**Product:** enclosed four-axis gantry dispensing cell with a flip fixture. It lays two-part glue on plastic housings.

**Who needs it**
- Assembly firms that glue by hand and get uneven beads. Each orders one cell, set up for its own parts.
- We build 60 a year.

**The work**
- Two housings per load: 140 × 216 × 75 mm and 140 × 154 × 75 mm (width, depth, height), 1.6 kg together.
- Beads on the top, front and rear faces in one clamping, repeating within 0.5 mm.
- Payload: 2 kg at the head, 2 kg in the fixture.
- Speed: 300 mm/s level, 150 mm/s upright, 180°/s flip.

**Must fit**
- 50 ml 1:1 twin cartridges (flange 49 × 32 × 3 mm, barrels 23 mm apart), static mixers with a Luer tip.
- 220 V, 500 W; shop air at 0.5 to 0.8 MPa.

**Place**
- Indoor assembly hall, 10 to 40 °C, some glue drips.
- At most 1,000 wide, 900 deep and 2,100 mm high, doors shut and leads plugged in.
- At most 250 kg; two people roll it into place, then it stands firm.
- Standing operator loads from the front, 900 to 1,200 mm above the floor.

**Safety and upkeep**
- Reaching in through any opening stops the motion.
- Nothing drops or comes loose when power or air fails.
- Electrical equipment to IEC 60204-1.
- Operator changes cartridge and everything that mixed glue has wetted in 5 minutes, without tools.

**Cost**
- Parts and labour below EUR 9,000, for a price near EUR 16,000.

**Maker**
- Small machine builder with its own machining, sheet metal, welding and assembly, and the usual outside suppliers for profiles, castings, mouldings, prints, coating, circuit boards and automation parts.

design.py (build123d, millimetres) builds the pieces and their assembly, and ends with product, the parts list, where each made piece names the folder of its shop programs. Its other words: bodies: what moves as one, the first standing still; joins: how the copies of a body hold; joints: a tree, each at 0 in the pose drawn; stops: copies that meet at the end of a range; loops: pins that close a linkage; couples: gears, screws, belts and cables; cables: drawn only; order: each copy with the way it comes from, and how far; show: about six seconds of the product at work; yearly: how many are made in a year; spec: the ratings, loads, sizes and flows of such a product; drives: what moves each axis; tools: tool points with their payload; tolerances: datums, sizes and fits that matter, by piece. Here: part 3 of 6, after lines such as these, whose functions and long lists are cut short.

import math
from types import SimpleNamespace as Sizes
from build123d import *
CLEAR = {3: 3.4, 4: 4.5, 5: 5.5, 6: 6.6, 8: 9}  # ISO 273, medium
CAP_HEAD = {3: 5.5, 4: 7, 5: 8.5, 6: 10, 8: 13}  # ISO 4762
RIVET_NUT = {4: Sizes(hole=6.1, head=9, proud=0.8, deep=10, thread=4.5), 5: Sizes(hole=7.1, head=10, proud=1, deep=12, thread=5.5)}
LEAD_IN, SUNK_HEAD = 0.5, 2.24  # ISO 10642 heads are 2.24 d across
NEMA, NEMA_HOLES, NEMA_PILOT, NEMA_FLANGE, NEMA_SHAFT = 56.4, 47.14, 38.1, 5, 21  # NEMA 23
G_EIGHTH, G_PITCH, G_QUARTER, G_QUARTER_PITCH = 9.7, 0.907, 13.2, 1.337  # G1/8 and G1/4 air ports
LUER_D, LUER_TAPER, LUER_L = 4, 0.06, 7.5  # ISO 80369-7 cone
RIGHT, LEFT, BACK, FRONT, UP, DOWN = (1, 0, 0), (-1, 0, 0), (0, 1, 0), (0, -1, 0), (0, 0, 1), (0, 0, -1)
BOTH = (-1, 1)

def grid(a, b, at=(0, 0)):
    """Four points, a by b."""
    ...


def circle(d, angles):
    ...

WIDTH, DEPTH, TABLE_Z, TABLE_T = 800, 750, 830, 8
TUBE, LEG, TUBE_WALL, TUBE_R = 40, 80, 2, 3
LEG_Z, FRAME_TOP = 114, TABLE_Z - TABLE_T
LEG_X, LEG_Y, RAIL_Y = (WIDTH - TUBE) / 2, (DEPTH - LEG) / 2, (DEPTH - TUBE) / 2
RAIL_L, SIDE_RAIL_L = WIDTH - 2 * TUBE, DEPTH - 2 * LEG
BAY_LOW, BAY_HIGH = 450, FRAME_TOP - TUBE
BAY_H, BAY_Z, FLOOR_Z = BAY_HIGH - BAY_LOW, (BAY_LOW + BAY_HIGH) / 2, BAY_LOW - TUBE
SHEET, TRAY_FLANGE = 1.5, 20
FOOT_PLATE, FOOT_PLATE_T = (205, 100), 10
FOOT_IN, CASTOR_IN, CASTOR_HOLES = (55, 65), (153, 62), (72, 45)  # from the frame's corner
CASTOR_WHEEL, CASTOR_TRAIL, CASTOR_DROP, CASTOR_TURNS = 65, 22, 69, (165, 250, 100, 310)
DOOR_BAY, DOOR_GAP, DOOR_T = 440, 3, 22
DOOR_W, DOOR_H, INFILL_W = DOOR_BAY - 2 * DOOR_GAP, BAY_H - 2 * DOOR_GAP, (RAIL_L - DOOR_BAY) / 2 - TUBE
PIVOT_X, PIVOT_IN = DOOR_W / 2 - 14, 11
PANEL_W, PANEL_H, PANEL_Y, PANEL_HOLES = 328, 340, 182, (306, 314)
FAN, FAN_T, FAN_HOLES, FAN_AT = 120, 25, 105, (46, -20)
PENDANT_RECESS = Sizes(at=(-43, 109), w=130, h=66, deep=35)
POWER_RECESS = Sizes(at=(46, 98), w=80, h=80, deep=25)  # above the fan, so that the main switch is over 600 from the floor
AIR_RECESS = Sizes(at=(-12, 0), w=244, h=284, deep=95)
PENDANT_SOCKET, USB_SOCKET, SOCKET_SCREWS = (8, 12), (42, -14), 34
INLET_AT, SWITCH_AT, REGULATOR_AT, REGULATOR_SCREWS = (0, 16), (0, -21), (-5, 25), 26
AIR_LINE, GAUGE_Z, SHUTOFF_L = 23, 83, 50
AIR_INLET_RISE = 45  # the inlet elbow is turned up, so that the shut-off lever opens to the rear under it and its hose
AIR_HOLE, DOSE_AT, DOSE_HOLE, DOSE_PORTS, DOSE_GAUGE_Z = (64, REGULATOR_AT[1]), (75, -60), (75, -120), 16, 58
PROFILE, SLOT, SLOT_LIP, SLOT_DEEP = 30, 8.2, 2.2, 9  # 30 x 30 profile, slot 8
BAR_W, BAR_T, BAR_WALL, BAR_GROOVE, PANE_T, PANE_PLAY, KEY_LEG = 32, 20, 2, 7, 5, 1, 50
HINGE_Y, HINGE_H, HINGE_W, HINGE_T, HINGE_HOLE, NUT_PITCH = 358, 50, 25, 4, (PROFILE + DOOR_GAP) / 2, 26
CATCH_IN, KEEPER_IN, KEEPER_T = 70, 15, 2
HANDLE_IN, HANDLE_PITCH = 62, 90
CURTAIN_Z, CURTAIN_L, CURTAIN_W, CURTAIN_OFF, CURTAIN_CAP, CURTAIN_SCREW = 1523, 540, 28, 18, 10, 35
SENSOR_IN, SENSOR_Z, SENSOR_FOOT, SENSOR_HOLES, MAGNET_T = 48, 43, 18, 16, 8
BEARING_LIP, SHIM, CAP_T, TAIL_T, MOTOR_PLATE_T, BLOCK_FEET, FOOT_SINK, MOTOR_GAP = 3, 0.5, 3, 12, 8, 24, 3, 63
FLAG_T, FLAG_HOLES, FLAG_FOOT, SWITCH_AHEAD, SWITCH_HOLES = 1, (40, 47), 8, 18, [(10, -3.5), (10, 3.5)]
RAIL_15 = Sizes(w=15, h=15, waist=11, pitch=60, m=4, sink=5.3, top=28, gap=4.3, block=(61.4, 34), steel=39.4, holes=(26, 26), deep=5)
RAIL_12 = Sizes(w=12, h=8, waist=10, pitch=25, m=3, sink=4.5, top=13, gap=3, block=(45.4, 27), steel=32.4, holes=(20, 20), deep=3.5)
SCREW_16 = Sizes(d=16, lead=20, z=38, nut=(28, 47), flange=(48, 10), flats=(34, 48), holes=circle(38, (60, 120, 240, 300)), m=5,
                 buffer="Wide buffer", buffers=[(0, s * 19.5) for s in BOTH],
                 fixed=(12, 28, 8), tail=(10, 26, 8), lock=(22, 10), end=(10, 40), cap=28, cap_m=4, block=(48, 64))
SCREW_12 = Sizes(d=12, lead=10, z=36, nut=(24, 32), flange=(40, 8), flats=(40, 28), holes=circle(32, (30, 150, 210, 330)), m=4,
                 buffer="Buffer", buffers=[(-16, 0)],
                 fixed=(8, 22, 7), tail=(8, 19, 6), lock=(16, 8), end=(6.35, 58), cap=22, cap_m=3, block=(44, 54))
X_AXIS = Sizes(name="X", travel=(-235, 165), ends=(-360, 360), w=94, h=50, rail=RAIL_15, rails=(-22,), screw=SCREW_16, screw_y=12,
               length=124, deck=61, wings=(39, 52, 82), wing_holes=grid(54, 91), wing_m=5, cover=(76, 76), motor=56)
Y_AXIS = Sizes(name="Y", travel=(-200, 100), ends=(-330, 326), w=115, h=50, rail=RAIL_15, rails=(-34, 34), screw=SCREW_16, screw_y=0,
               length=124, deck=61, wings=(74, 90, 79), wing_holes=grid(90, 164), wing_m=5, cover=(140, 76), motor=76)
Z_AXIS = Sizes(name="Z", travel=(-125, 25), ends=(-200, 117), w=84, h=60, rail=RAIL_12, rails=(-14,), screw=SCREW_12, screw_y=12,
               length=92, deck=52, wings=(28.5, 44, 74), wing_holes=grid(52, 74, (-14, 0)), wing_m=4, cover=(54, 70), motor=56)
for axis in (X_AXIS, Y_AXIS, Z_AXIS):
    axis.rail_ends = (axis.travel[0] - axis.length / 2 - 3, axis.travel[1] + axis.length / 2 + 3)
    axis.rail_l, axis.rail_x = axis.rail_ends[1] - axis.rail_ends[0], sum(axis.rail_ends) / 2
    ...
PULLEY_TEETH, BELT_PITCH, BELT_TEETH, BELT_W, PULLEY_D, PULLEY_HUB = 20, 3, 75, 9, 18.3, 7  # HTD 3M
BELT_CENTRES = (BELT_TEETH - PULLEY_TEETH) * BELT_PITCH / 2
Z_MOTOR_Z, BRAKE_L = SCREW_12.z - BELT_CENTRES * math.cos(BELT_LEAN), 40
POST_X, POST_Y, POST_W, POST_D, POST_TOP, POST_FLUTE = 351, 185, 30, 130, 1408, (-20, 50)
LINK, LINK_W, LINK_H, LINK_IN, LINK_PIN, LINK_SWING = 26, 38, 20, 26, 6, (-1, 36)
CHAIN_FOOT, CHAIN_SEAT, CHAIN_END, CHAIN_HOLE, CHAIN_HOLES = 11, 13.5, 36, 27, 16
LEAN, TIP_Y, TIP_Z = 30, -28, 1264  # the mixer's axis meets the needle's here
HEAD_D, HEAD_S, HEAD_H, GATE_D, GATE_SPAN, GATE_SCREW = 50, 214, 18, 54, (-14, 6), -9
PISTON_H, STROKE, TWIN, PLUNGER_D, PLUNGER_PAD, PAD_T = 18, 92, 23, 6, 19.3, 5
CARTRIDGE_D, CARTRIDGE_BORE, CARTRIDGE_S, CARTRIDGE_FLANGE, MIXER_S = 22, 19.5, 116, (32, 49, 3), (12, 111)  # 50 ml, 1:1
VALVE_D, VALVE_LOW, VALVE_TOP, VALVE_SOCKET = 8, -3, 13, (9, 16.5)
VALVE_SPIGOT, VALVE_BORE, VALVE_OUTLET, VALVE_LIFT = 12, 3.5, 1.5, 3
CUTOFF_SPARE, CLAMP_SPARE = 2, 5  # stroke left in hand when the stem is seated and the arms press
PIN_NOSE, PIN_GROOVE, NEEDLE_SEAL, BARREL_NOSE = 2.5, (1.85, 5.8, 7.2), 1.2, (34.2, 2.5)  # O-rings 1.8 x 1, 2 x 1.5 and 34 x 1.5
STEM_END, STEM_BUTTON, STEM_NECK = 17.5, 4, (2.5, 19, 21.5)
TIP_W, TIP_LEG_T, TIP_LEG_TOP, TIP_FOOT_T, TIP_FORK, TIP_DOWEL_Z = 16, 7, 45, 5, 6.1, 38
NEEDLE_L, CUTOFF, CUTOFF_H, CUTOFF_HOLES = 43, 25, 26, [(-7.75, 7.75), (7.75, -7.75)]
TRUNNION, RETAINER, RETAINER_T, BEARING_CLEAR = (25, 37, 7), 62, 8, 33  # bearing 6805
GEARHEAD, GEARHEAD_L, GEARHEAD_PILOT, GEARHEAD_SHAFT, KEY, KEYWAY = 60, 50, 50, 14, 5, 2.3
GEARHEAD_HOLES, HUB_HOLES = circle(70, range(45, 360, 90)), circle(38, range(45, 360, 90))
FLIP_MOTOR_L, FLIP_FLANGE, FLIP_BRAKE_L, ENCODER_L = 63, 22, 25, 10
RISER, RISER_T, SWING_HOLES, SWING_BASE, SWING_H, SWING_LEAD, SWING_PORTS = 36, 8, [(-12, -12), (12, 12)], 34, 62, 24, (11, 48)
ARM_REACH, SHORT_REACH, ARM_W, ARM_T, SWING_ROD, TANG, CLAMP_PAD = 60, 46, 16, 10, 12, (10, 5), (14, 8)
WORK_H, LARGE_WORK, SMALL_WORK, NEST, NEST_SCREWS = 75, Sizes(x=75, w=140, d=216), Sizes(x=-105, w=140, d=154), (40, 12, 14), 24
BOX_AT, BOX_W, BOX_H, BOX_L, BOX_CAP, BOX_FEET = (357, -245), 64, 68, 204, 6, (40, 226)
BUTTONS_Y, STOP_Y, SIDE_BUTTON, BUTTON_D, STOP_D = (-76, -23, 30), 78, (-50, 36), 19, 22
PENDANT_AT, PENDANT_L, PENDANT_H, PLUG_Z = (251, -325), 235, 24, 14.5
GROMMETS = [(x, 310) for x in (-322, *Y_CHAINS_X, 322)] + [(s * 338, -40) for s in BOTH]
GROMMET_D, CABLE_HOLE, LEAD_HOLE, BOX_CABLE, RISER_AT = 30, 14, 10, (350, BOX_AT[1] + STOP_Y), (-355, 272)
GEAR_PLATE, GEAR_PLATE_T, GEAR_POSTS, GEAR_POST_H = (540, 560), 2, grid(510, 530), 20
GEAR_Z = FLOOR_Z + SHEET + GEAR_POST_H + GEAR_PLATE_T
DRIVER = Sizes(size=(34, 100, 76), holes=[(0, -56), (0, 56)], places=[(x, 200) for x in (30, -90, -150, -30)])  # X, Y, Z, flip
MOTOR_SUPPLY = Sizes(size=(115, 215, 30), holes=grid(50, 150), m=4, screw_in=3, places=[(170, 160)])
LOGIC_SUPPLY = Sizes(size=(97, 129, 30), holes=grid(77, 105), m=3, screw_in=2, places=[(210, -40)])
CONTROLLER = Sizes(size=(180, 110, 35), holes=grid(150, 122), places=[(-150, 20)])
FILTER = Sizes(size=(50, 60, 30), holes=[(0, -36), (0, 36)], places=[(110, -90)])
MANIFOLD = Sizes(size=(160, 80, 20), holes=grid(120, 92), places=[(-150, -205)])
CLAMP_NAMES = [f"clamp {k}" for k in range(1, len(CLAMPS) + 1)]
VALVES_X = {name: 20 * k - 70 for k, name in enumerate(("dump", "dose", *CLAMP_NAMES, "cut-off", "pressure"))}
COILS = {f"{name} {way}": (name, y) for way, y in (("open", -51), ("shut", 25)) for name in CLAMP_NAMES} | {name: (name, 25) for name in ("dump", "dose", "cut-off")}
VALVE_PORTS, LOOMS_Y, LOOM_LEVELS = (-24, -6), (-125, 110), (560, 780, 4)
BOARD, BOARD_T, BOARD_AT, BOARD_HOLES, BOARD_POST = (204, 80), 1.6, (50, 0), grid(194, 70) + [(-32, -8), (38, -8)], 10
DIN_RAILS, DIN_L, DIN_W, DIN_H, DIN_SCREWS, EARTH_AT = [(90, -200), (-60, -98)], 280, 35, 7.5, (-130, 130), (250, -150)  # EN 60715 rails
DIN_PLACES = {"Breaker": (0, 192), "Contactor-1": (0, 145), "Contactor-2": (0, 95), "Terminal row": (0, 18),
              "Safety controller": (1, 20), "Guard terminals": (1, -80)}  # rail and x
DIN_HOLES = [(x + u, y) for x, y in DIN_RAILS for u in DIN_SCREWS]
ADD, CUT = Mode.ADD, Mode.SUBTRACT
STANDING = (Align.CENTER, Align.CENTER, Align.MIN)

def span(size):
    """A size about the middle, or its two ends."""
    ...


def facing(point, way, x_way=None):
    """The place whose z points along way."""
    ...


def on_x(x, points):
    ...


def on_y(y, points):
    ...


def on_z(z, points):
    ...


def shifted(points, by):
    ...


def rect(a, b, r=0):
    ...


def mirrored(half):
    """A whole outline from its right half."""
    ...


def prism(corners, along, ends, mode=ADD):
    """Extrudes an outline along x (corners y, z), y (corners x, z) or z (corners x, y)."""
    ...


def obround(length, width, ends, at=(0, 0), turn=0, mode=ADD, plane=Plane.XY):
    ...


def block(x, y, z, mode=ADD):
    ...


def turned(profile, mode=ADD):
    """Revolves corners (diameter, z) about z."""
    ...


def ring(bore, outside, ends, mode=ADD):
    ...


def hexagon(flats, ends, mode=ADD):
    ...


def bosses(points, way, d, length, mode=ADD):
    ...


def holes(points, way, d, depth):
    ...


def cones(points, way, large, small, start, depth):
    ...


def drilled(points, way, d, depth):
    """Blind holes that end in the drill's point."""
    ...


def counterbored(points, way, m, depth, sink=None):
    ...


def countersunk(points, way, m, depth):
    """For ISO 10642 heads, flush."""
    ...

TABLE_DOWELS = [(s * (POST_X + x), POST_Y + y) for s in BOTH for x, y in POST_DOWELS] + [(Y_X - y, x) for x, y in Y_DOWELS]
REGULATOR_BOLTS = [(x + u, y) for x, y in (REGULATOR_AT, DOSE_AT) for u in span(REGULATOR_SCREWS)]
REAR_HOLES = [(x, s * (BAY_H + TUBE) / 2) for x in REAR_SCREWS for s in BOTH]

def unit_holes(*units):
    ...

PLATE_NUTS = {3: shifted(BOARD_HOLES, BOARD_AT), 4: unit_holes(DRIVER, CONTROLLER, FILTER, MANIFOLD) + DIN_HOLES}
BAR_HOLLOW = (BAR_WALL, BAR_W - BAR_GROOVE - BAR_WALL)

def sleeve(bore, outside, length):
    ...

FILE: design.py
def make_corner_key():
    a, b = BAR_HOLLOW
    with BuildPart() as key:
        prism([(a, a), (KEY_LEG, a), (KEY_LEG, b), (b, b), (b, KEY_LEG), (a, KEY_LEG)], "z", BAR_T - 2 * BAR_WALL)
    return key.part


def hinge_leaf(s):
    """One leaf of a hinge, with its share of the knuckle."""
    prism(rect((s * (HINGE_T + 0.2), s * HINGE_W), HINGE_H, 2), "z", (0, HINGE_T))
    for y0, y1 in ((-HINGE_H / 2, -10.2), (10.2, HINGE_H / 2)) if s > 0 else ((-10, 10),):
        bosses([(0, y0, HINGE_T)], BACK, 2 * HINGE_T - 0.2, y1 - y0)
        block((s * 2, s * 8), (y0, y1), (0, HINGE_T))
    countersunk([(s * HINGE_HOLE, y, HINGE_T) for y in span(NUT_PITCH)], DOWN, 5, HINGE_T)


def make_hinge_post_leaf():
    with BuildPart() as leaf:
        hinge_leaf(1)
        bosses([(0, -11, HINGE_T)], BACK, 3.5, 22)
    return leaf.part


def make_hinge_door_leaf():
    with BuildPart() as leaf:
        hinge_leaf(-1)
        holes([(0, -11, HINGE_T)], BACK, 3.6, 22)
    return leaf.part


CATCH_DROP = PROFILE / 2 + DOOR_GAP + KEEPER_IN


def make_door_catch():
    with BuildPart() as catch:
        prism(mirrored([(8, -CATCH_DROP - 8, 3), (20, -10, 6), (20, 8, 3)]), "z", (0, KEEPER_T))
        block(11, (-CATCH_DROP - 7, -CATCH_DROP + 7), (BAR_T + KEEPER_T - PROFILE, 0))
        holes([(x, 0, 0) for x in span(NUT_PITCH)], UP, CLEAR[5], KEEPER_T)
    return catch.part


def make_catch_keeper():
    with BuildPart() as keeper:
        prism(rect(NUT_PITCH + 14, 18, 2), "z", (0, KEEPER_T))
        holes([(x, 0, 0) for x in span(NUT_PITCH)], UP, CLEAR[5], KEEPER_T)
    return keeper.part


def make_door_handle():
    with BuildPart() as handle:
        for y in span(HANDLE_PITCH):
            prism(mirrored([(11, 0), (11, 36, 8)]), "y", (y - 5, y + 5))
        bosses([(0, -HANDLE_PITCH / 2, 26)], BACK, 17, HANDLE_PITCH)
        holes([(0, y, 0) for y in span(HANDLE_PITCH)], UP, 5, 10)
    return handle.part


CURTAIN_SECTION = rect(CURTAIN_W, (CURTAIN_OFF - CURTAIN_W / 2, CURTAIN_OFF + CURTAIN_W / 2), 3)
CURTAIN_PEG = (18, (CURTAIN_OFF - 9, CURTAIN_OFF + 9))
CURTAIN_LENS = ((CURTAIN_W / 2 - 2, CURTAIN_W / 2), CURTAIN_L, (CURTAIN_OFF - 7, CURTAIN_OFF + 7))


def make_light_curtain():
    with BuildPart() as bar:
        prism(CURTAIN_SECTION, "y", CURTAIN_L)
        block(*CURTAIN_LENS, CUT)
        block((-CURTAIN_W / 2, 2 - CURTAIN_W / 2), CURTAIN_L, (CURTAIN_OFF - 2, CURTAIN_OFF + 2), CUT)
        for s in BOTH:
            block(CURTAIN_PEG[0], (s * CURTAIN_L / 2, s * (CURTAIN_L / 2 - 8)), CURTAIN_PEG[1], CUT)
    return bar.part


def make_curtain_window():
    with BuildPart() as window:
        block(*CURTAIN_LENS)
    return window.part


def make_curtain_end():
    with BuildPart() as end:
        prism(CURTAIN_SECTION, "y", (0, CURTAIN_CAP))
        block(CURTAIN_PEG[0], (-8, 0), CURTAIN_PEG[1])
        prism([(2, 0), (CURTAIN_SCREW + 9, 0), (CURTAIN_SCREW + 9, 7), (CURTAIN_CAP, 14), (2, 14)], "x", 22)
        block(17, (CURTAIN_CAP, CURTAIN_SCREW + 9), (2, 14), CUT)
        holes([(0, CURTAIN_SCREW, 0)], UP, CLEAR[5], 2)
        holes([(0, CURTAIN_CAP, CURTAIN_OFF)], FRONT, 12, 7)
    return end.part


def make_curtain_plug():
    with BuildPart() as plug:
        turned([(0, -6), (12, -6), (12, 0), (15, 0), (15, 28), (8, 40), (0, 40)])
    return plug.part


def make_door_sensor():
    with BuildPart() as sensor:
        prism(rect(34, 18, 2), "x", (0, 16))
        bosses([(8, 0, 9)], UP, 5, 2.5)  # its lamp
        holes([(0, y, 0) for y in span(SENSOR_HOLES)], RIGHT, 3, 8)
    return sensor.part


def make_door_magnet():
    with BuildPart() as magnet:
        prism(rect(34, 18, 2), "x", (-MAGNET_T, 0))
    return magnet.part


def cable_anchor(bundle):
    """A tie on a stand-off pad, for the cables that climb behind a bridge post."""
    back = POST_Y + POST_D / 2 - RISER_AT[1]
    with BuildPart() as anchor:
        block(20, (back, back + 3), 28)
        block(8, (back, 0), 5)
        ring(0, bundle + 2.4, 5)
        ring(0, bundle, 5, CUT)
    return anchor.part


def make_loom_anchor():
    return cable_anchor(20)


def make_lead_anchor():
    return cable_anchor(12)


# ================================================================ bought: guides, screws, motors
def rail_section(rail, play=0):
    side, waist, h = rail.w / 2 + play, rail.waist / 2 + play, rail.h
    return mirrored([(side, 0), (side, 0.35 * h), (waist, 0.5 * h), (waist, 0.65 * h), (side, 0.8 * h), (side, h + play)])


def profile_rail(axis):
    rail = axis.rail
    with BuildPart() as part:
        prism(rail_section(rail), "x", axis.rail_l)
        holes([(x, 0, 0) for x in axis.rail_holes], UP, rail.m + 0.5, rail.h)
        holes([(x, 0, rail.h) for x in axis.rail_holes], DOWN, CAP_HEAD[rail.m] + 0.5, rail.sink)
    return part.part


def make_x_rail():
    return profile_rail(X_AXIS)


def make_y_rail():
    return profile_rail(Y_AXIS)


def make_z_rail():
    return profile_rail(Z_AXIS)


def guide_block(rail):
    with BuildPart() as part:
        block(rail.steel, rail.block[1], (rail.gap, rail.top))
        block(rail.block[0], rail.block[1] - 1, (rail.gap, rail.top - 1))
        prism(rail_section(rail, 0.03), "x", rail.block[0], CUT)
        holes(on_z(rail.top, grid(*rail.holes)), DOWN, rail.m, rail.deep)
    return part.part


def make_guide_block():
    return guide_block(RAIL_15)


def make_z_guide_block():
    return guide_block(RAIL_12)


def ball_screw(axis):
    """From the fixed bearings' shoulder at z = 0: journal and drive end above, thread and tail below."""
    screw, foot = axis.screw, -axis.thread_l
    journal, (tail, _, width), (end, top) = 2 * screw.fixed[2] + screw.lock[1] + 2, screw.tail, screw.end
    with BuildPart() as part:
        turned([(0, top), (end, top), (end, journal), (screw.fixed[0], journal), (screw.fixed[0], 0), (screw.d, 0), (screw.d, foot),
                (tail, foot), (tail, foot - width - 3), (0, foot - width - 3)])
        ring(tail - 0.4, tail + 1, (foot - width - tail / 10 - 0.1, foot - width), CUT)
        block((end / 2 - 0.5, end), end, (journal + 1, top), CUT)
    return part.part


def make_x_ball_screw():
    return ball_screw(X_AXIS)


def make_y_ball_screw():
    return ball_screw(Y_AXIS)


def make_z_ball_screw():
    return ball_screw(Z_AXIS)


def ball_nut(screw):
    d, thick = screw.flange
    with BuildPart() as nut:
        bosses([(0, 0, 0)], LEFT, d, thick)
        block((-thick, 0), *screw.flats, Mode.INTERSECT)
        bosses([(0, 0, 0)], RIGHT, screw.nut[0] - 0.02, screw.nut[1])
        holes([(-thick, 0, 0)], RIGHT, screw.d + 0.1, thick + screw.nut[1])
        holes(on_x(0, screw.holes), LEFT, CLEAR[screw.m], thick)
    return nut.part


def make_ball_nut():
    return ball_nut(SCREW_16)


def make_z_ball_nut():
    return ball_nut(SCREW_12)


BEARINGS = {"7001": SCREW_16.fixed, "6000": SCREW_16.tail, "708": SCREW_12.fixed, "698": SCREW_12.tail, "6805": TRUNNION}


def ball_row(size, play=0, mode=ADD):
    """The track that the balls sweep"""
    bore, outside, width = BEARINGS[size]
    with Locations((0, 0, width / 2)):
        Torus((bore + outside) / 4, (outside - bore) / 7 + play, mode=mode)

def make_inner_ring(size):
    bore, outside, width = BEARINGS[size]
    with BuildPart() as part:
        ring(bore, bore + 0.32 * (outside - bore), (0, width))
        ball_row(size, 0.05, CUT)
    return part.part


def make_outer_ring(size):
    """With its balls and seals, set back from the faces."""
    bore, outside, width = BEARINGS[size]
    with BuildPart() as part:
        ring(outside - 0.32 * (outside - bore), outside, (0, width))
        ring(bore + 0.32 * (outside - bore) + 0.06, outside - 1, (0.3, width - 0.3))
        ball_row(size)
    return part.part


def make_bearing_shim():
    return sleeve(20, SCREW_16.fixed[1], SHIM)


def make_z_bearing_shim():
    return sleeve(16, SCREW_12.fixed[1], SHIM)


def bearing_nut(screw):
    (d, length), bore = screw.lock, screw.fixed[0]
    with BuildPart() as nut:
        turned([(bore, 0), (bore + 4.5, 0), (bore + 4.5, CAP_T + 0.5), (d - 3, CAP_T + 0.5), (d - 3, length), (bore, length)])
        hexagon(d - 2.5, (CAP_T + 0.5, length))
        ring(0, bore, (0, length), CUT)
    return nut.part


def make_bearing_nut():
    return bearing_nut(SCREW_16)


def make_z_bearing_nut():
    return bearing_nut(SCREW_12)


def circlip(d):
    with BuildPart() as clip:
        ring(d - 0.4, d + 3.5, (0, d / 10))
        block((0, d), 2, (0, d / 10), CUT)
    return clip.part


def make_circlip():
    return circlip(SCREW_16.tail[0])


def make_z_circlip():
    return circlip(SCREW_12.tail[0])


COUPLING_AT, COUPLING_L, COUPLING_D, COUPLING_SCREWS = 29.5, 24, 25, (5, 19)


def make_coupling():
    with BuildPart() as coupling:
        turned([(SCREW_16.end[0], 0), (COUPLING_D, 0), (COUPLING_D, COUPLING_L), (8, COUPLING_L), (8, COUPLING_L / 2), (SCREW_16.end[0], COUPLING_L / 2)])
        for z in (9.5, 11.5, 13.5):
            ring(16, COUPLING_D + 1, (z, z + 1), CUT)
        holes([(0, 0, z) for z in COUPLING_SCREWS], RIGHT, 4, COUPLING_D)
    return coupling.part


def stepper_case(size, length, shaft, flange=NEMA_FLANGE):
    """The flange lies on z = 0 and the body below; its socket stands out toward +x."""
    prism(rect(size, size, 4), "z", (-length, 0))
    for x, y in grid(size + 1, size + 1):
        prism(rect((x - 10.5, x + 10.5), (y - 10.5, y + 10.5), 4), "z", (-length, -flange), CUT)
    ring(0, NEMA_PILOT, (0, 1.6))
    block((size / 2, size / 2 + 8), 16, (2 - length, 14 - length))
    ring(0, 30.6, (9 - length, -9), CUT)
    ring(0, shaft + 0.06, (2 - length, 1.6), CUT)
    holes(on_z(0, grid(NEMA_HOLES, NEMA_HOLES)), DOWN, CLEAR[4], flange)


def stepper(length, shaft):
    with BuildPart() as motor:
        stepper_case(NEMA, length, shaft)
    return motor.part


def rotor(length, shaft):
    with BuildPart() as part:
        ring(0, shaft, (2.1 - length, NEMA_SHAFT))
        ring(0, 30, (9.1 - length, -9.1))
        block((shaft / 2 - 0.5, shaft), shaft, (6, NEMA_SHAFT), CUT)
    return part.part


def make_x_motor():
    return stepper(X_AXIS.motor, 8)


def make_x_rotor():
    return rotor(X_AXIS.motor, 8)


def make_y_motor():
    return stepper(Y_AXIS.motor, 8)


def make_y_rotor():
    return rotor(Y_AXIS.motor, 8)


def make_z_motor():
    return stepper(Z_AXIS.motor, SCREW_12.end[0])


def make_z_rotor():
    return rotor(Z_AXIS.motor, SCREW_12.end[0])


def make_z_brake():
    with BuildPart() as brake:
        turned([(0, 0), (50, 0), (50, -BRAKE_L, 2), (0, -BRAKE_L)])
    return brake.part


def make_pulley():
    bore, top = SCREW_12.end[0], PULLEY_HUB + BELT_W + 3
    with BuildPart() as pulley:
        turned([(bore, 0), (16, 0), (16, PULLEY_HUB), (23, PULLEY_HUB), (23, PULLEY_HUB + 1), (PULLEY_D, PULLEY_HUB + 1), (PULLEY_D, top - 1),
                (23, top - 1), (23, top), (bore, top)])
        for way in (RIGHT, BACK):
            holes([(0, 0, PULLEY_HUB / 2)], way, 3, 8)
    return pulley.part


def make_timing_belt():
    with BuildPart() as belt:
        obround(BELT_CENTRES + PULLEY_D + 2.6, PULLEY_D + 2.6, (0, BELT_W), (BELT_CENTRES / 2, 0))
        obround(BELT_CENTRES + PULLEY_D, PULLEY_D, (0, BELT_W), (BELT_CENTRES / 2, 0), mode=CUT)
    return belt.part


def make_home_switch():
    with BuildPart() as switch:
        block((-3, 15), 13.6, (0, 4))
        block(6, 13.6, (4, 15))
        block(6, 5, (6, 15), CUT)
        holes(on_z(0, SWITCH_HOLES), UP, CLEAR[3], 4)
    return switch.part


def make_gearhead_flange():
    with BuildPart() as flange:
        prism(rect(GEARHEAD, GEARHEAD, 5), "z", (-12, 0))
        ring(0, GEARHEAD_PILOT - 0.02, (0, 3))
        ring(0, 17.1, (-12, 3), CUT)
        holes(on_z(0, GEARHEAD_HOLES), DOWN, 5, 12)
    return flange.part


def make_gearhead_ring():
    with BuildPart() as part:
        ring(44, GEARHEAD - 1, (10 - GEARHEAD_L, -12))
    return part.part


SUN_SCREW = (8.5, -5, 6.3 - GEARHEAD_L)


def make_gearhead_adapter():
    with BuildPart() as adapter:
        prism(rect(GEARHEAD, GEARHEAD, 5), "z", (-GEARHEAD_L, 10 - GEARHEAD_L))
        holes([(0, 0, -GEARHEAD_L)], UP, NEMA_PILOT + 0.1, 10)
        holes(on_z(-GEARHEAD_L, grid(NEMA_HOLES, NEMA_HOLES)), UP, 4, 10)
        holes([SUN_SCREW], FRONT, 6, GEARHEAD)
    return adapter.part


def make_gearhead_output():
    with BuildPart() as carrier:
        turned([(0, -19), (42, -19), (42, -12.1), (17, -12.1), (17, 4), (GEARHEAD_SHAFT - 0.02, 4), (GEARHEAD_SHAFT - 0.02, 30), (0, 30)])
        block((0, GEARHEAD_SHAFT / 2 + 2), KEY - 0.02, (9, 28))
    return carrier.part


def make_gearhead_input():
    with BuildPart() as sun:
        turned([(8, 3 - GEARHEAD_L), (28, 3 - GEARHEAD_L), (28, 16 - GEARHEAD_L), (12, 16 - GEARHEAD_L), (12, -19.5), (0, -19.5), (0, -20.5), (8, -20.5)])
        block((0, 14), 1.5, (3 - GEARHEAD_L, 14 - GEARHEAD_L), CUT)
        holes([SUN_SCREW], FRONT, 6, 10)
        holes([SUN_SCREW], BACK, CLEAR[3], -SUN_SCREW[1])
        holes([SUN_SCREW], BACK, 3, 20)
    return sun.part


def make_flip_motor():
    with BuildPart() as motor:
        stepper_case(GEARHEAD - 1, FLIP_MOTOR_L, 8, FLIP_FLANGE)
        for s in BOTH:  # the seam behind the front shield
            skin, seam = (s * (GEARHEAD / 2 - 1), s * GEARHEAD), (-FLIP_FLANGE - 1, -FLIP_FLANGE)
            block(skin, GEARHEAD, seam, CUT)
            block(GEARHEAD, skin, seam, CUT)
    return motor.part


def make_flip_rotor():
    return rotor(FLIP_MOTOR_L, 8)


MOTOR_CAP = mirrored([(13, -28), (28, -13), (28, 13), (13, 28)])


def make_flip_brake():
    with BuildPart() as brake:
        prism(MOTOR_CAP, "z", (-FLIP_BRAKE_L, 0))
        block((28, 38), 28, (-FLIP_BRAKE_L, -3))
    return brake.part


def make_flip_encoder():
    with BuildPart() as cap:
        prism(MOTOR_CAP, "z", (-ENCODER_L, 0))
        chamfer(cap.edges().group_by(Axis.Z)[0], 2)
    return cap.part


def link_cheeks(inner, outer, x, to):
    for s in BOTH:
        bosses([(x, s * inner, 0)], (0, s, 0), LINK_H, outer - inner)
        block((x, to), (s * inner, s * outer), LINK_H)


LINK_STEP = (LINK_W + LINK_IN) / 4


def link_eyes():
    link_cheeks(LINK_STEP + 0.2, LINK_W / 2, 0, LINK / 2 + 2)
    holes([(0, -LINK_W / 2, 0)], BACK, LINK_PIN + 0.2, LINK_W)


def link_pins(x):
    link_cheeks(LINK_IN / 2, LINK_STEP, x, x - LINK / 2 - 2)
    for s in BOTH:
        bosses([(x, s * LINK_STEP, 0)], (0, s, 0), LINK_PIN, LINK_W / 2 - LINK_STEP)


def link_frame(x, bars):
    block(x, LINK_W, LINK_H)
    block(bars, LINK_IN - 0.6, LINK_H)
    block((-CHAIN_END, CHAIN_END), LINK_IN, LINK_H - 4, CUT)


def make_chain_link():
    with BuildPart() as link:
        link_frame((LINK / 2 - 2, LINK / 2 + 2), (3.6, LINK - 3.6))
        link_eyes()
        link_pins(LINK)
    return link.part


def chain_end(s, foot):
    """An open trough with a floor for two screws."""
    block((s * (LINK / 2 - 2), s * CHAIN_END), LINK_W, (s * foot, -s * LINK_H / 2))
    block((0, s * CHAIN_END), LINK_IN, (s * (foot - 2.5), -s * LINK_H / 2), CUT)
    holes([(s * CHAIN_HOLE, y, s * foot) for y in span(CHAIN_HOLES)], (0, 0, -s), CLEAR[4], 2.5)


def make_chain_fixed_end():
    with BuildPart() as end:
        chain_end(-1, CHAIN_FOOT)
        link_pins(0)
    return end.part


def make_chain_moving_end():
    with BuildPart() as end:
        chain_end(1, CHAIN_SEAT)
        link_eyes()
    return end.part


# ================================================================ bought: air and glue
def o_ring(bore, cord):
    with BuildPart() as seal:
        Torus((bore + cord) / 2, cord / 2)
    return seal.part


def make_piston_seal():
    return o_ring(28, 2)


def make_cap_seal():
    return o_ring(34, 1.5)


def make_pin_seal():
    return o_ring(1.8, 1)


def make_needle_seal():
    return o_ring(2, 1.5)


def make_port_plug():
    with BuildPart() as plug:
        turned([(0, -8), (4, -8), (4, 3), (6, 3), (6, 14), (0, 14)])
    return plug.part


def make_twin_cartridge():
    """Each barrel holds 84 of glue behind a sealing piston of 8; the pistons are left out"""
    width, d, thick = CARTRIDGE_FLANGE
    with BuildPart() as cartridge:
        ring(0, d, (HEAD_S - thick, HEAD_S))
        block(width, d, (HEAD_S - thick, HEAD_S), Mode.INTERSECT)
        bosses([(0, y, HEAD_S) for y in span(TWIN)], DOWN, CARTRIDGE_D, HEAD_S - CARTRIDGE_S + 2)
        block(3, 4, (CARTRIDGE_S - 2, HEAD_S))
        ring(0, 12, (MIXER_S[1] - 8, CARTRIDGE_S))
        holes([(0, y, HEAD_S) for y in span(TWIN)], DOWN, CARTRIDGE_BORE, HEAD_S - CARTRIDGE_S)
        holes([(0, s * 3.4, CARTRIDGE_S) for s in BOTH], DOWN, 3, CARTRIDGE_S)
    return cartridge.part


def make_mixer_nut():
    top = MIXER_S[1]
    with BuildPart() as nut:
        turned([(12, top), (16, top), (16, top - 11), (10, top - 17), (5.4, top - 17), (10.5, top - 11), (10.5, top - 8), (12, top - 8)])
    return nut.part


def luer(s):
    """The diameter of the mixer's cone, and of the socket that it wedges in."""
    return LUER_D + LUER_TAPER * (s - MIXER_S[0])


def make_static_mixer():
    """The mixing elements are left out"""
    tip, cone, top = MIXER_S[0], MIXER_S[0] + LUER_L, MIXER_S[1] - 17
    with BuildPart() as mixer:
        turned([(2, tip), (luer(tip), tip), (luer(cone), cone), (7, cone + 5), (7, top), (5.4, top), (5.4, cone + 6), (2, cone)])
    return mixer.part


def make_tip_valve():
    """A moulded Y that is thrown away with the mixer, as are its pin and the needle."""
    end, (floor, mouth) = VALVE_LOW - VALVE_SPIGOT, VALVE_SOCKET
    branch = (math.sin(math.radians(LEAN)), 0, math.cos(math.radians(LEAN)))
    with BuildPart() as valve:
        turned([(0, end), (5, end), (6, end + LEAD_IN), (6, VALVE_LOW), (VALVE_D + 3, VALVE_LOW), (VALVE_D + 3, VALVE_LOW + 1.5), (VALVE_D, VALVE_LOW + 1.5),
                (VALVE_D, VALVE_TOP), (0, VALVE_TOP)])
        bosses([(0, 0, 0)], branch, 6.5, mouth)
        cones([(0, 0, 0)], branch, luer(floor), luer(mouth), floor, mouth - floor)
        holes([tuple(1.5 * v for v in branch)], branch, 2, floor)
        drilled([(0, 0, VALVE_TOP)], DOWN, VALVE_BORE, VALVE_TOP)
        holes([(0, 0, end)], UP, VALVE_OUTLET, -end)
    return valve.part


def make_valve_pin():
    """Cone, seal groove above the inlet, and a claw that lets the stem float 0.3 to each side."""
    d, (root, low, high), (neck, lip, top) = VALVE_BORE - 0.1, PIN_GROOVE, STEM_NECK
    cone = [(across, -0.3 * (VALVE_BORE - across)) for across in (1.2, PIN_NOSE)]
    with BuildPart() as pin:
        turned([(0, cone[0][1]), *cone, (PIN_NOSE, low - 1.4), (d, low - 0.8), (d, low), (root, low), (root, high), (d, high), (d, STEM_END - 2),
                (7, STEM_END - 1.5), (7, top - 0.5), (0, top - 0.5)])
        obround(10 + STEM_BUTTON + 0.6, STEM_BUTTON + 0.6, (STEM_END, lip), (0, 5), 90, CUT)
        ring(0, neck + 0.6, (lip, top), CUT)
        prism(mirrored([(neck / 2 - 0.35, 0), (neck / 2 - 0.35, 2), (2, 4)]), "z", (lip, top), CUT)
    return pin.part


def make_needle_hub():
    with BuildPart() as hub:
        hexagon(10, (-8, 0))
        turned([(0, -8), (9, -8), (4, -13), (0, -13)])
        ring(0, 6, (TIP_FOOT_T - VALVE_SPIGOT - NEEDLE_SEAL, 0), CUT)
        ring(0, 1.2, (-13, 0), CUT)
    return hub.part


def make_needle():
    with BuildPart() as needle:
        ring(1.2, 1.65, (-NEEDLE_L, -13))
    return needle.part


CUTOFF_PORTS = (7, 19)


def make_cutoff_cylinder():
    with BuildPart() as cylinder:
        prism(rect(CUTOFF, CUTOFF, 3), "z", (0, CUTOFF_H))
        ring(0, 6.06, (0, 8), CUT)
        ring(0, 12, (8, 13 + CUTOFF_SPARE + VALVE_LIFT), CUT)
        counterbored(on_z(CUTOFF_H, CUTOFF_HOLES), DOWN, 3, CUTOFF_H)
        holes([(0, -CUTOFF / 2, z) for z in CUTOFF_PORTS], BACK, 5, 5)
    return cylinder.part


def make_cutoff_rod():
    with BuildPart() as rod:
        turned([(3, -10), (6, -10), (6, 8), (11.9, 8), (11.9, 13), (0, 13), (0, -3), (3, -3)])
    return rod.part


def make_swing_cylinder():
    with BuildPart() as cylinder:
        prism(rect(SWING_BASE, SWING_BASE, 2), "z", (0, 22))
        turned([(0, 22), (32, 22), (32, SWING_H - 1.5), (29, SWING_H), (0, SWING_H)])
        block(10, (-SWING_BASE / 2, 0), (22, SWING_H - 6))
        ring(0, SWING_ROD + 0.06, (40, SWING_H), CUT)
        ring(0, 25, (24 - CLAMP_SPARE, 34 + SWING_LEAD / 4), CUT)
        holes(on_z(0, SWING_HOLES), UP, 4, 10)
        holes([(0, -SWING_BASE / 2, z) for z in SWING_PORTS], BACK, 5, 4.5)
    return cylinder.part


ARM_Z = WORK_H + CLAMP_PAD[1] - RISER_T


def make_swing_rod():
    with BuildPart() as rod:
        turned([(0, 24), (24.9, 24), (24.9, 34), (SWING_ROD, 34), (SWING_ROD, ARM_Z), (0, ARM_Z)])
        obround(SWING_ROD - 0.02, TANG[0], (ARM_Z, ARM_Z + TANG[1]))
        ring(0, 5, (ARM_Z - 5, ARM_Z + TANG[1]), CUT)
    return rod.part


ELBOW_Z, ELBOW_REACH = 7, 16


def elbow():
    """A banjo on an M5 port; its 4 mm tube leaves toward +x."""
    turned([(0, -3.5), (5, -3.5), (5, 0), (9.6, 0), (9.6, 12), (0, 12)])
    bosses([(0, 0, ELBOW_Z)], RIGHT, 8.6, ELBOW_REACH)
    holes([(ELBOW_REACH, 0, ELBOW_Z)], LEFT, 4, 9)


def make_elbow_fitting():
    with BuildPart() as fitting:
        elbow()
    return fitting.part


def make_speed_controller():
    with BuildPart() as fitting:
        elbow()
        ring(0, 6, (12, 16))
    return fitting.part


def make_cap_fitting():
    with BuildPart() as fitting:
        hexagon(12, (0, 6))
        turned([(0, -7), (G_EIGHTH, -7), (G_EIGHTH, 11), (7, 11), (7, 13), (11, 13), (11, 15), (0, 15)])
        ring(0, 4, (-7, 15), CUT)
    return fitting.part


def make_inline_throttle():
    with BuildPart() as throttle:
        bosses([(-21, 0, 0)], RIGHT, 11, 42)
        prism(rect(24, (-8, 11), 3), "y", 12)
        turned([(0, 11), (9, 11), (9, 15), (4, 15), (4, 21), (8, 21), (8, 25), (0, 25)])
        holes([(-21, 0, 0)], RIGHT, 4, 42)
    return throttle.part


def make_tube_tie():
    with BuildPart() as tie:
        ring(9.4, 11.6, 4)
        block((5, 10), 5, 5)
    return tie.part


def workpiece(work):
    with BuildPart() as part:
        prism(rect(work.w, work.d, 2), "z", (0, WORK_H))
        for s in BOTH:
            block(work.w, (s * work.d / 2, s * (work.d / 2 - 1.5)), (37, 38.5), CUT)
        with GridLocations(work.w / 6, work.d, 5, 2):
            Box(2, 5, 2 * WORK_H, mode=CUT)
        with Locations((0, 0, WORK_H)), GridLocations(work.w / 6, work.d / 6, 6, 3):
            Box(work.w / 6 - 6, work.d / 6 - 6, 8, mode=CUT)
    return part.part


def make_large_workpiece():
    return workpiece(LARGE_WORK)


def make_small_workpiece():
    return workpiece(SMALL_WORK)


# ================================================================ bought: controls
def make_button_box():
    with BuildPart() as box:
        prism(rect(BOX_W, (0, BOX_H), 5), "y", BOX_L)
        prism(rect(BOX_W - 4, (2, BOX_H - 2), 3), "y", BOX_L, CUT)
        holes([(0, y, BOX_H) for y in BUTTONS_Y], DOWN, BUTTON_D, 2)
        holes([(0, STOP_Y, BOX_H)], DOWN, STOP_D, 2)
        holes([(BOX_W / 2, *SIDE_BUTTON)], LEFT, BUTTON_D, 2)
        holes([(BOX_CABLE[0] - BOX_AT[0], BOX_CABLE[1] - BOX_AT[1], 0)], UP, CABLE_HOLE + 2, 2)
    return box.part


def make_box_end():
    reach = (BOX_FEET[1] - BOX_L) / 2
    with BuildPart() as end:
        prism(rect(BOX_W + 1, (0, BOX_H + 0.5), 5), "y", (0, BOX_CAP))
        prism(rect(BOX_W - 2, (1, reach + 5), 2), "z", (0, 3))
        holes([(x, reach, 0) for x in span(BOX_FEET[0])], UP, CLEAR[4], 3)
        holes(on_y(BOX_CAP, grid(BOX_W - 11, BOX_H - 14, (0, BOX_H / 2 + 2))), FRONT, 6.5, 2.5)
        holes([(0, BOX_CAP, BOX_H / 2 + 2)], FRONT, 22, 1)
        bosses([(0, BOX_CAP, BOX_H / 2 + 2)], FRONT, 19, 1)
    return end.part


def push_button():
    with BuildPart() as button:
        turned([(0, -18), (BUTTON_D, -18), (BUTTON_D, 0), (22, 0), (21, 2), (16, 2), (15, 3.5), (0, 3.5)])
    return button.part


def make_start_button():
    return push_button()


def make_red_button():
    return push_button()


def make_stop_collar():
    with BuildPart() as collar:
        turned([(0, -40), (STOP_D, -40), (STOP_D, 0), (30, 0), (29, 12), (0, 12)])
    return collar.part


def make_emergency_stop():
    with BuildPart() as mushroom:
        turned([(0, 12), (20, 12), (20, 15), (40, 15), (40, 23, 3), (16, 26), (0, 26)])
    return mushroom.part


def pendant_outline(inset):
    return mirrored([(42 - inset, inset, 18), (44 - inset, 105, 20), (61 - inset, 130, 16), (61 - inset, PENDANT_L - inset, 28)])


def make_pendant_bumper():
    with BuildPart() as bumper:
        prism(pendant_outline(0), "z", (0, 7))
        chamfer(bumper.edges().group_by(Axis.Z)[0], 3)
    return bumper.part


def make_pendant():
    with BuildPart() as pendant:
        prism(pendant_outline(1), "z", (7, PENDANT_H))
        fillet(pendant.edges().group_by(Axis.Z)[-1], 5)
        block(84, (145, 210), (PENDANT_H - 1.5, PENDANT_H), CUT)
        block(66, (16, 134), (PENDANT_H - 1.5, PENDANT_H), CUT)
        block(15, (0, 9), (PLUG_Z - 3, PLUG_Z + 3), CUT)
    return pendant.part


def make_pendant_screen():
    with BuildPart() as screen:
        block(84, (145, 210), (PENDANT_H - 1.5, PENDANT_H - 0.5))
    return screen.part


def make_pendant_keypad():
    with BuildPart() as pad:
        block(66, (16, 134), (PENDANT_H - 1.5, PENDANT_H - 1))
        with Locations((0, 75, PENDANT_H - 1)), GridLocations(16, 19, 4, 6):
            Box(12, 13, 2.5, align=STANDING)
    return pad.part


def flanged_case(unit):
    """A case with a mounting flange at each end."""
    w, d, h = unit.size
    block(w, d, (0, h))
    block(w, 2 * unit.holes[-1][1] + 10, (0, 2))
    holes(on_z(0, unit.holes), UP, CLEAR[4], 2)


def make_stepper_driver():
    w, d, h = DRIVER.size
    with BuildPart() as driver:
        flanged_case(DRIVER)
        with Locations((-w / 2, 0, h / 2 + 3)), GridLocations(1, 12, 1, 8):
            Box(16, 7, h, mode=CUT)
        for y in ((-44, -6), (2, 44)):
            block((2, 12), y, (h, h + 10))
    return driver.part


def power_supply(unit):
    w, d, h = unit.size
    with BuildPart() as supply:
        block(w, d, (0, h))
        block(w - 16, (-d / 2, 14 - d / 2), (h, h + 10))
        with Locations((0, d / 5, h)), GridLocations(9, 1, 8, 1):
            Box(4, d / 3, 3, mode=CUT)
        holes(on_z(0, unit.holes), UP, unit.m, unit.screw_in + 1)
    return supply.part


def make_motor_supply():
    return power_supply(MOTOR_SUPPLY)


def make_logic_supply():
    return power_supply(LOGIC_SUPPLY)


def make_motion_controller():
    w, d, h = CONTROLLER.size
    with BuildPart() as controller:
        flanged_case(CONTROLLER)
        for s in BOTH:
            block(w - 10, (s * (d / 2 - 14), s * (d / 2 - 2)), (h, h + 10))
    return controller.part


def make_mains_filter():
    with BuildPart() as case:
        flanged_case(FILTER)
    return case.part


def make_valve_manifold():
    with BuildPart() as manifold:
        flanged_case(MANIFOLD)
    return manifold.part


def air_valve(*coils):
    with BuildPart() as valve:
        block(18, (-38, 12), (0, 27))
        for y in coils:
            prism(rect(17, (y - 13, y + 13), 2), "z", (0, 35))
        bosses([(0, y, 27) for y in VALVE_PORTS], UP, 10, 8)
        holes([(0, y, 35) for y in VALVE_PORTS], DOWN, 4, 8)
    return valve.part


def make_solenoid_valve():
    return air_valve(COILS["dose"][1])


def make_clamp_valve():
    return air_valve(COILS["clamp 1 open"][1], COILS["clamp 1 shut"][1])


def make_pressure_switch():
    with BuildPart() as switch:
        hexagon(14, (0, 8))
        prism(rect(18, 26, 2), "z", (8, 35))
    return switch.part


def make_din_rail():
    with BuildPart() as rail:
        prism(mirrored([(13.5, 0), (13.5, DIN_H - 1), (DIN_W / 2, DIN_H - 1), (DIN_W / 2, DIN_H), (12.5, DIN_H), (12.5, 1)]), "x", DIN_L)
        holes([(x, 0, 0) for x in DIN_SCREWS], UP, CLEAR[4], 1)
    return rail.part


DIN_SHOULDER, DIN_TERMINAL = 50, 32


def din_module(width, high, poles):
    """A case that hooks over the rail, with a shoulder on each side and a block for each pole on top."""
    with BuildPart() as module:
        prism(mirrored([(40, DIN_H - 3), (40, DIN_SHOULDER), (22, DIN_SHOULDER), (22, high)]), "x", width)
        block(width, DIN_W + 0.1, (DIN_H - 1.05, DIN_H), CUT)
        block(width, DIN_W - 1.2, (0, DIN_H), CUT)
        with Locations((0, 0, high)), GridLocations(width / poles, 1, poles, 1):
            Box(width / poles - 3, 12, 6)
    return module.part


def make_breaker():
    return din_module(36, 74, 2)


def make_contactor():
    return din_module(45, 84, 1)


def make_safety_controller():
    return din_module(45, 112, 2)


def make_terminal_row():
    return din_module(93, 54, 15)


def make_guard_terminals():
    return din_module(124, 60, 24)


def make_toothed_washer():
    with BuildPart() as washer:
        ring(5.3, 10, (0, 0.6))
        holes(on_z(0, circle(10, range(0, 360, 45))), UP, 2, 0.6)
    return washer.part


def make_earth_lug():
    with BuildPart() as lug:
        ring(5.3, 10, (0, 1))
        block(5, (4, 18), (0, 1))
        block(5, (10, 18), (1, 5))
    return lug.part


# ================================================================ assembly, in the order of the work
# Screws, set screws and plain nuts that go into metal on the modules, bridge, head and flip unit get medium thread lock;
# what is turned by hand does not. Dowel holes are reamed through both pieces once these are set square.
PLACES, BODIES, JOINS, JOINTS, STOPS, LOOPS, COUPLES = {}, {"frame": []}, [], [], [], [], []
HERE, ORIGIN = Location(), (0, 0, 0)


def plain(vector):
    return [round(v, 4) + 0.0 for v in vector]


def against(way):
    return tuple(-v for v in way)


def join(kind, copies, others):
    """Joins each of the copies to each of the others."""
    JOINS.extend([a, b, kind] for a in copies for b in others)


class Bench:
    """A sub-assembly: its place in the cell, the body that it moves with, and its steps."""

    def __init__(self, name, place=HERE, body="frame"):
        self.name, self.place, self.body, self.steps = name, place, body, []

    def aside(self, name, place=HERE, body=None):
        return Bench(name, self.place * place, body or self.body)

    def at(self, place, body=None):
        """The same bench, measured from another place."""
        other = self.aside(self.name, place, body)
        other.steps = self.steps
        return other

    def point(self, point):
        return plain((self.place * Pos(*point)).position)

    def way(self, way):
        return plain((self.place * Pos(*way)).position - self.place.position)

    def copy(self, piece, place=HERE, body=None):
        PLACES.setdefault(piece, []).append(self.place * place)
        name = f"{piece}-{len(PLACES[piece])}"
        BODIES.setdefault(body or self.body, []).append(name)
        return name

    def step(self, copies, way=UP, travel=150, **how):
        if self.steps and not how:
            how = {"from": self.way(way), "travel": travel}
        self.steps.append({"put": copies, **how})
        return copies

    def put(self, piece, places=(HERE,), way=UP, travel=150, body=None, **how):
        return self.step([self.copy(piece, place, body) for place in places], way, travel, **how)

    def unit(self, parts, way=UP, travel=150):
        """The parts of one bought unit, each a name or (name, place) or (name, place, body)."""
        return self.step([self.copy(*((part,) if isinstance(part, str) else part)) for part in parts], way, travel)

    def screws(self, size, points, way=DOWN, body=None):
        """Screws driven along way; the points lie under their heads."""
        kind, thread = size.split()
        return self.put(f"{kind} screw {thread}", [facing(p, against(way)) for p in points], against(way), int(thread.split("x")[1]) + 12, body)

    def dowels(self, points, way, into, size="5x16"):
        """Dowels pressed along way until their ends are flush at the points."""
        join("press", self.put(f"Dowel {size}", [facing(p, way) for p in points], against(way), 30), into)

    def mount(self, other, way=UP, travel=150, **how):
        first = not self.steps
        self.steps.append({"group": other.name, "steps": other.steps})
        self.steps.append({"put": ["@" + other.name], **(how or ({} if first else {"from": self.way(way), "travel": travel}))})

    def joint(self, name, kind, moves, at, axis, on=None, **more):
        JOINTS.append({"name": name, "type": kind, "on": on or self.body, "moves": moves, "at": self.point(at), "axis": self.way(axis), **more})


def stop(joint, at, a, b):
    STOPS.append({"joint": joint, "at": at, "between": [a, b]})


HALF_TURN = Rot(0, 0, 180)
HANDS = {-1: HALF_TURN, 1: HERE}
SIDES = {-1: "left", 1: "right"}


def weld_frame(cell):
    """MIG welded in a jig and powder coated; castors, feet and grommets follow."""
    corners = [(i, j) for i in BOTH for j in BOTH]
    legs = dict(zip(corners, cell.put("Leg", [Pos(i * LEG_X, j * LEG_Y, LEG_Z) * HANDS[i] for i, j in corners])))
    levels, rails = (BAY_LOW - TUBE / 2, BAY_HIGH + TUBE / 2), []
    for s in BOTH:
        rails.append(cell.put("Side rail", [Pos(s * LEG_X, 0, z) for z in levels], (s, 0, 0)))
        join("weld", rails[-1], [legs[s, j] for j in BOTH])
        join("weld", cell.put("Side mullion", [Pos(s * LEG_X, 0, BAY_Z) * HANDS[s]], (s, 0, 0)), rails[-1])
    for s, piece in ((1, "Rear rail"), (-1, "Door rail")):
        rails.append(cell.put(piece, [Pos(0, s * RAIL_Y, z) for z in levels], (0, s, 0)))
        low = cell.put("Cross rail", [Pos(0, s * RAIL_Y, LEG_Z + TUBE / 2)], (0, s, 0))
        join("weld", rails[-1] + low, [legs[i, s] for i in BOTH])
        for i in BOTH:
            plate = facing((i * WIDTH / 2, s * DEPTH / 2, LEG_Z - FOOT_PLATE_T / 2), (0, 0, i * s), (-i, 0, 0))
            join("weld", cell.put("Foot plate", [plate], DOWN, 60), low + [legs[i, s]])
    for s in BOTH:
        mullion = cell.put("Front mullion", [Pos(s * (DOOR_BAY + TUBE) / 2, -RAIL_Y, BAY_Z)], FRONT)
        join("weld", mullion, rails[-1])
        join("weld", cell.put("Infill panel", [facing((s * (RAIL_L - INFILL_W) / 2, -DEPTH / 2, BAY_Z), BACK)], FRONT), mullion + [legs[s, -1]])
    join("weld", cell.put("Door stop", [Pos(-DOOR_BAY / 2, DOOR_T - DEPTH / 2, BAY_Z + 80)], FRONT), ["Front mullion-1"])
    bearers = cell.put("Cross rail", [Pos(0, y, levels[1]) for y in (-110, POST_Y)])
    join("weld", bearers, [pair[1] for pair in rails[:2]])
    join("weld", cell.put("Cabinet floor", [Pos(0, 0, FLOOR_Z)], DOWN, 100), [pair[0] for pair in rails])
    join("weld", cell.put("Table", [Pos(0, 0, FRAME_TOP)]), [pair[1] for pair in rails] + bearers)
    for (i, j), turn in zip(corners, CASTOR_TURNS):
        castor = cell.at(Pos(i * (WIDTH / 2 - CASTOR_IN[0]), j * (DEPTH / 2 - CASTOR_IN[1]), LEG_Z - FOOT_PLATE_T))
        axle = Rot(0, 0, turn) * facing((CASTOR_TRAIL, 0, -CASTOR_DROP), BACK)
        swivel, wheel = (f"{SIDES[i]} {'rear' if j > 0 else 'front'} castor {part}" for part in ("swivel", "wheel"))
        castor.unit(["Castor plate", ("Castor fork", Rot(0, 0, turn), swivel), ("Castor wheel", axle, wheel)], DOWN, 40)
        castor.joint(swivel, "hinge", swivel, (0, 0, -14), UP)
        castor.at(axle, swivel).joint(wheel, "hinge", wheel, ORIGIN, UP)
        for x, y in grid(*CASTOR_HOLES):
            castor.put("Castor bolt", [facing((x, y, -3), DOWN)], path=[[0, 0, -12.5], [x, y, 0], [0, 0, -LEG_Z]])
        cell.at(Pos(i * (WIDTH / 2 - FOOT_IN[0]), j * (DEPTH / 2 - FOOT_IN[1]), 0)).unit(["Levelling foot", "Foot pad"], DOWN, 100)
    cell.dowels(on_z(FRAME_TOP, TABLE_DOWELS), UP, ["Table-1"])
    cell.put("Grommet", [Pos(x, y, TABLE_Z) for x, y in GROMMETS])
    join("snap", cell.put("Cable grommet", [facing((*BOX_CABLE, FRAME_TOP), DOWN)], DOWN, 60), ["Table-1"])


FRAME_EARTH, DOOR_EARTH = Pos(LEG_X, EARTH_AT[1], BAY_LOW), facing((PIVOT_X - 35, SHEET - DEPTH / 2, BAY_LOW + 60), BACK)
PANEL_EARTH = facing((POWER_RECESS.at[0] - 28, POWER_RECESS.at[1], -POWER_RECESS.deep), DOWN)


def earth_stack(bench, **how):
    for piece, z in (("Earth lug", 0), ("Toothed washer", 1), ("Nut M5", 1.6)):
        bench.put(piece, [Pos(0, 0, z)], travel=30, **how)


def earth_stud(bench, sheet, **how):
    """Welded on and masked before the coat, though it stands here in the order"""
    join("weld", bench.put("Earth stud", travel=30, **how), sheet)
    earth_stack(bench.at(Pos(0, 0, 1)), **how)

def fit_electrics(cell):
    gear = cell.aside("electrical plate", Pos(0, 0, GEAR_Z))
    plate = gear.put("Electrical plate")
    for m, points in PLATE_NUTS.items():
        join("press", gear.put(f"Clinch nut M{m}", [facing(p, DOWN) for p in on_z(-GEAR_PLATE_T, points)], DOWN), plate)
    gear.put("Plate standoff", [Pos(x, y, -GEAR_PLATE_T - GEAR_POST_H) for x, y in GEAR_POSTS], DOWN)
    gear.screws("Button M5x10", on_z(0, GEAR_POSTS))
    for piece, unit in (("Motor supply", MOTOR_SUPPLY), ("Logic supply", LOGIC_SUPPLY)):
        gear.put(piece, [Pos(*p) for p in unit.places])
        gear.screws(f"Button M{unit.m}x{GEAR_PLATE_T + unit.screw_in}", on_z(-GEAR_PLATE_T, unit_holes(unit)), UP)
    for piece, unit in (("Stepper driver", DRIVER), ("Motion controller", CONTROLLER), ("Mains filter", FILTER)):
        gear.put(piece, [Pos(*p) for p in unit.places])
    manifold, stations = gear.at(Pos(*MANIFOLD.places[0])), dict.fromkeys(CLAMP_NAMES, "Clamp valve") | {"pressure": "Pressure switch"}
    manifold.unit(["Valve manifold", *[(stations.get(name, "Solenoid valve"), Pos(x, 0, MANIFOLD.size[2])) for name, x in VALVES_X.items()]])
    spare = manifold.put("Port plug", [Pos(VALVES_X["dump"], VALVE_PORTS[1], MANIFOLD.size[2] + 35)])
    join("press", spare, ["Solenoid valve-1"])  # gripped by the port's collet
    gear.screws("Button M4x8", on_z(2, unit_holes(DRIVER, CONTROLLER, FILTER, MANIFOLD)))
    rails = gear.put("DIN rail", [Pos(*p) for p in DIN_RAILS])
    gear.screws("Button M4x8", on_z(1, DIN_HOLES))
    for name, (k, x) in DIN_PLACES.items():
        join("snap", gear.put(name.split("-")[0], [Pos(x, DIN_RAILS[k][1])]), [rails[k]])
    gear.screws("Button M5x10", [(*EARTH_AT, -GEAR_PLATE_T)], UP)
    earth_stack(gear.at(Pos(*EARTH_AT)))
    posts = shifted(BOARD_HOLES, BOARD_AT)
    gear.put("Standoff", [Pos(*p) for p in posts])
    gear.put("Interface board", [Pos(*BOARD_AT, BOARD_POST)])
    gear.screws("Cap M3x6", on_z(BOARD_POST + BOARD_T, posts))
    earth_stud(cell.at(FRAME_EARTH), ["Side rail-3"], path=[[0, 0, 30], [100, 0, 0]])
    cell.mount(gear, path=[[0, 0, 60], [0, DEPTH, 0]])
    cell.screws("Button M5x10", on_z(FLOOR_Z, GEAR_POSTS), UP)


def panel_place(side, end):
    return facing((side * (WIDTH / 2 + RIVET_NUT[4].proud), end * PANEL_Y, BAY_Z), (side, 0, 0), (0, side, 0))


def recess_place(recess):
    return Pos(*recess.at, -recess.deep)


def fit_panels(cell):
    for name, side, end, recess in (("Pendant", 1, -1, PENDANT_RECESS), ("Power", 1, 1, POWER_RECESS), ("Air", -1, -1, AIR_RECESS), ("Fan", -1, 1, None)):
        panel = cell.aside(f"{name.lower()} panel", panel_place(side, end))
        sheet = panel.put(f"{name} panel")
        if recess:
            join("weld", panel.put(f"{name} recess", [recess_place(recess)], DOWN), sheet)
            back = panel.at(recess_place(recess) * Pos(0, 0, SHEET))
        if name == "Pendant":
            back.put("Pendant socket", [Pos(*PENDANT_SOCKET, -SHEET)], DOWN)
            back.screws("Button M3x6", on_z(0, shifted(circle(SOCKET_SCREWS, (0, 180)), PENDANT_SOCKET)))
            back.put("Program socket", [Pos(*USB_SOCKET)])
            back.put("Socket nut", [facing((*USB_SOCKET, -SHEET), DOWN)], DOWN)
            join("press", back.put("Lead plug", [Pos(*PENDANT_SOCKET)]), ["Pendant socket-1"])  # held by its contacts and shell
        if name == "Power":
            earth_stud(panel.at(PANEL_EARTH), ["Power recess-1"])
            for piece, at in (("Mains inlet", INLET_AT), ("Main switch", SWITCH_AT)):
                back.put(piece, [Pos(*at)])
                back.put("Mains nut", [facing((*at, -SHEET), DOWN)], DOWN)
            back.put("Mains plug", [Pos(*INLET_AT)])
        if name == "Air":
            back.put("Hose grommet", [Pos(*AIR_HOLE), Pos(*DOSE_HOLE)])
            service = back.aside("air service unit", Pos(*REGULATOR_AT))
            service.unit(["Filter regulator", ("Filter bowl", facing((0, -22, AIR_LINE), FRONT)), ("Gauge dial", Pos(0, 0, GAUGE_Z))])
            port = service.at(facing((-20, 0, AIR_LINE), LEFT, UP))
            port.unit(["Shutoff valve", "Shutoff lever"])
            port.put("Air inlet", [Pos(0, 0, SHUTOFF_L) * Rot(0, 0, AIR_INLET_RISE)])
            back.mount(service)
            back.at(Pos(*DOSE_AT)).unit(["Dose regulator", ("Dose dial", Pos(0, 0, DOSE_GAUGE_Z))])
            back.screws("Button M4x8", on_z(-SHEET, REGULATOR_BOLTS), UP)
        if end > 0:
            fan = panel.at(Pos(side * FAN_AT[0], FAN_AT[1]))
            fan.put("Fan", [HERE if side > 0 else facing((0, 0, -FAN_T), DOWN)], DOWN)  # the left one blows in, the right one out
            fan.put("Fan guard", [Pos(0, 0, SHEET)])
            fan.screws("Button M4x35", on_z(SHEET + 1.6, grid(FAN_HOLES, FAN_HOLES)))
            fan.put("Nylon insert nut", [facing(p, DOWN) for p in on_z(-FAN_T, grid(FAN_HOLES, FAN_HOLES))], DOWN)
        for x, y in grid(*PANEL_HOLES):
            member = f"Leg-{1 + 2 * (side > 0) + (end > 0)}" if side * end * x > 0 else f"Side mullion-{1 + (side > 0)}"
            join("crimp", cell.at(panel.place).put("Rivet nut M4", [Pos(x, y, -RIVET_NUT[4].proud)], travel=30), [member])
        cell.mount(panel, (side, 0, 0))
        cell.at(panel.place).screws("Panel M4x12", on_z(SHEET, grid(*PANEL_HOLES)))
    rear = cell.at(facing((0, DEPTH / 2 + RIVET_NUT[4].proud, BAY_Z), BACK))
    for x, y in REAR_HOLES:
        join("crimp", rear.put("Rivet nut M4", [Pos(x, y, -RIVET_NUT[4].proud)], travel=30), [f"Rear rail-{1 + (y < 0)}"])
    rear.put("Rear panel")
    rear.screws("Panel M4x12", on_z(SHEET, REAR_HOLES))
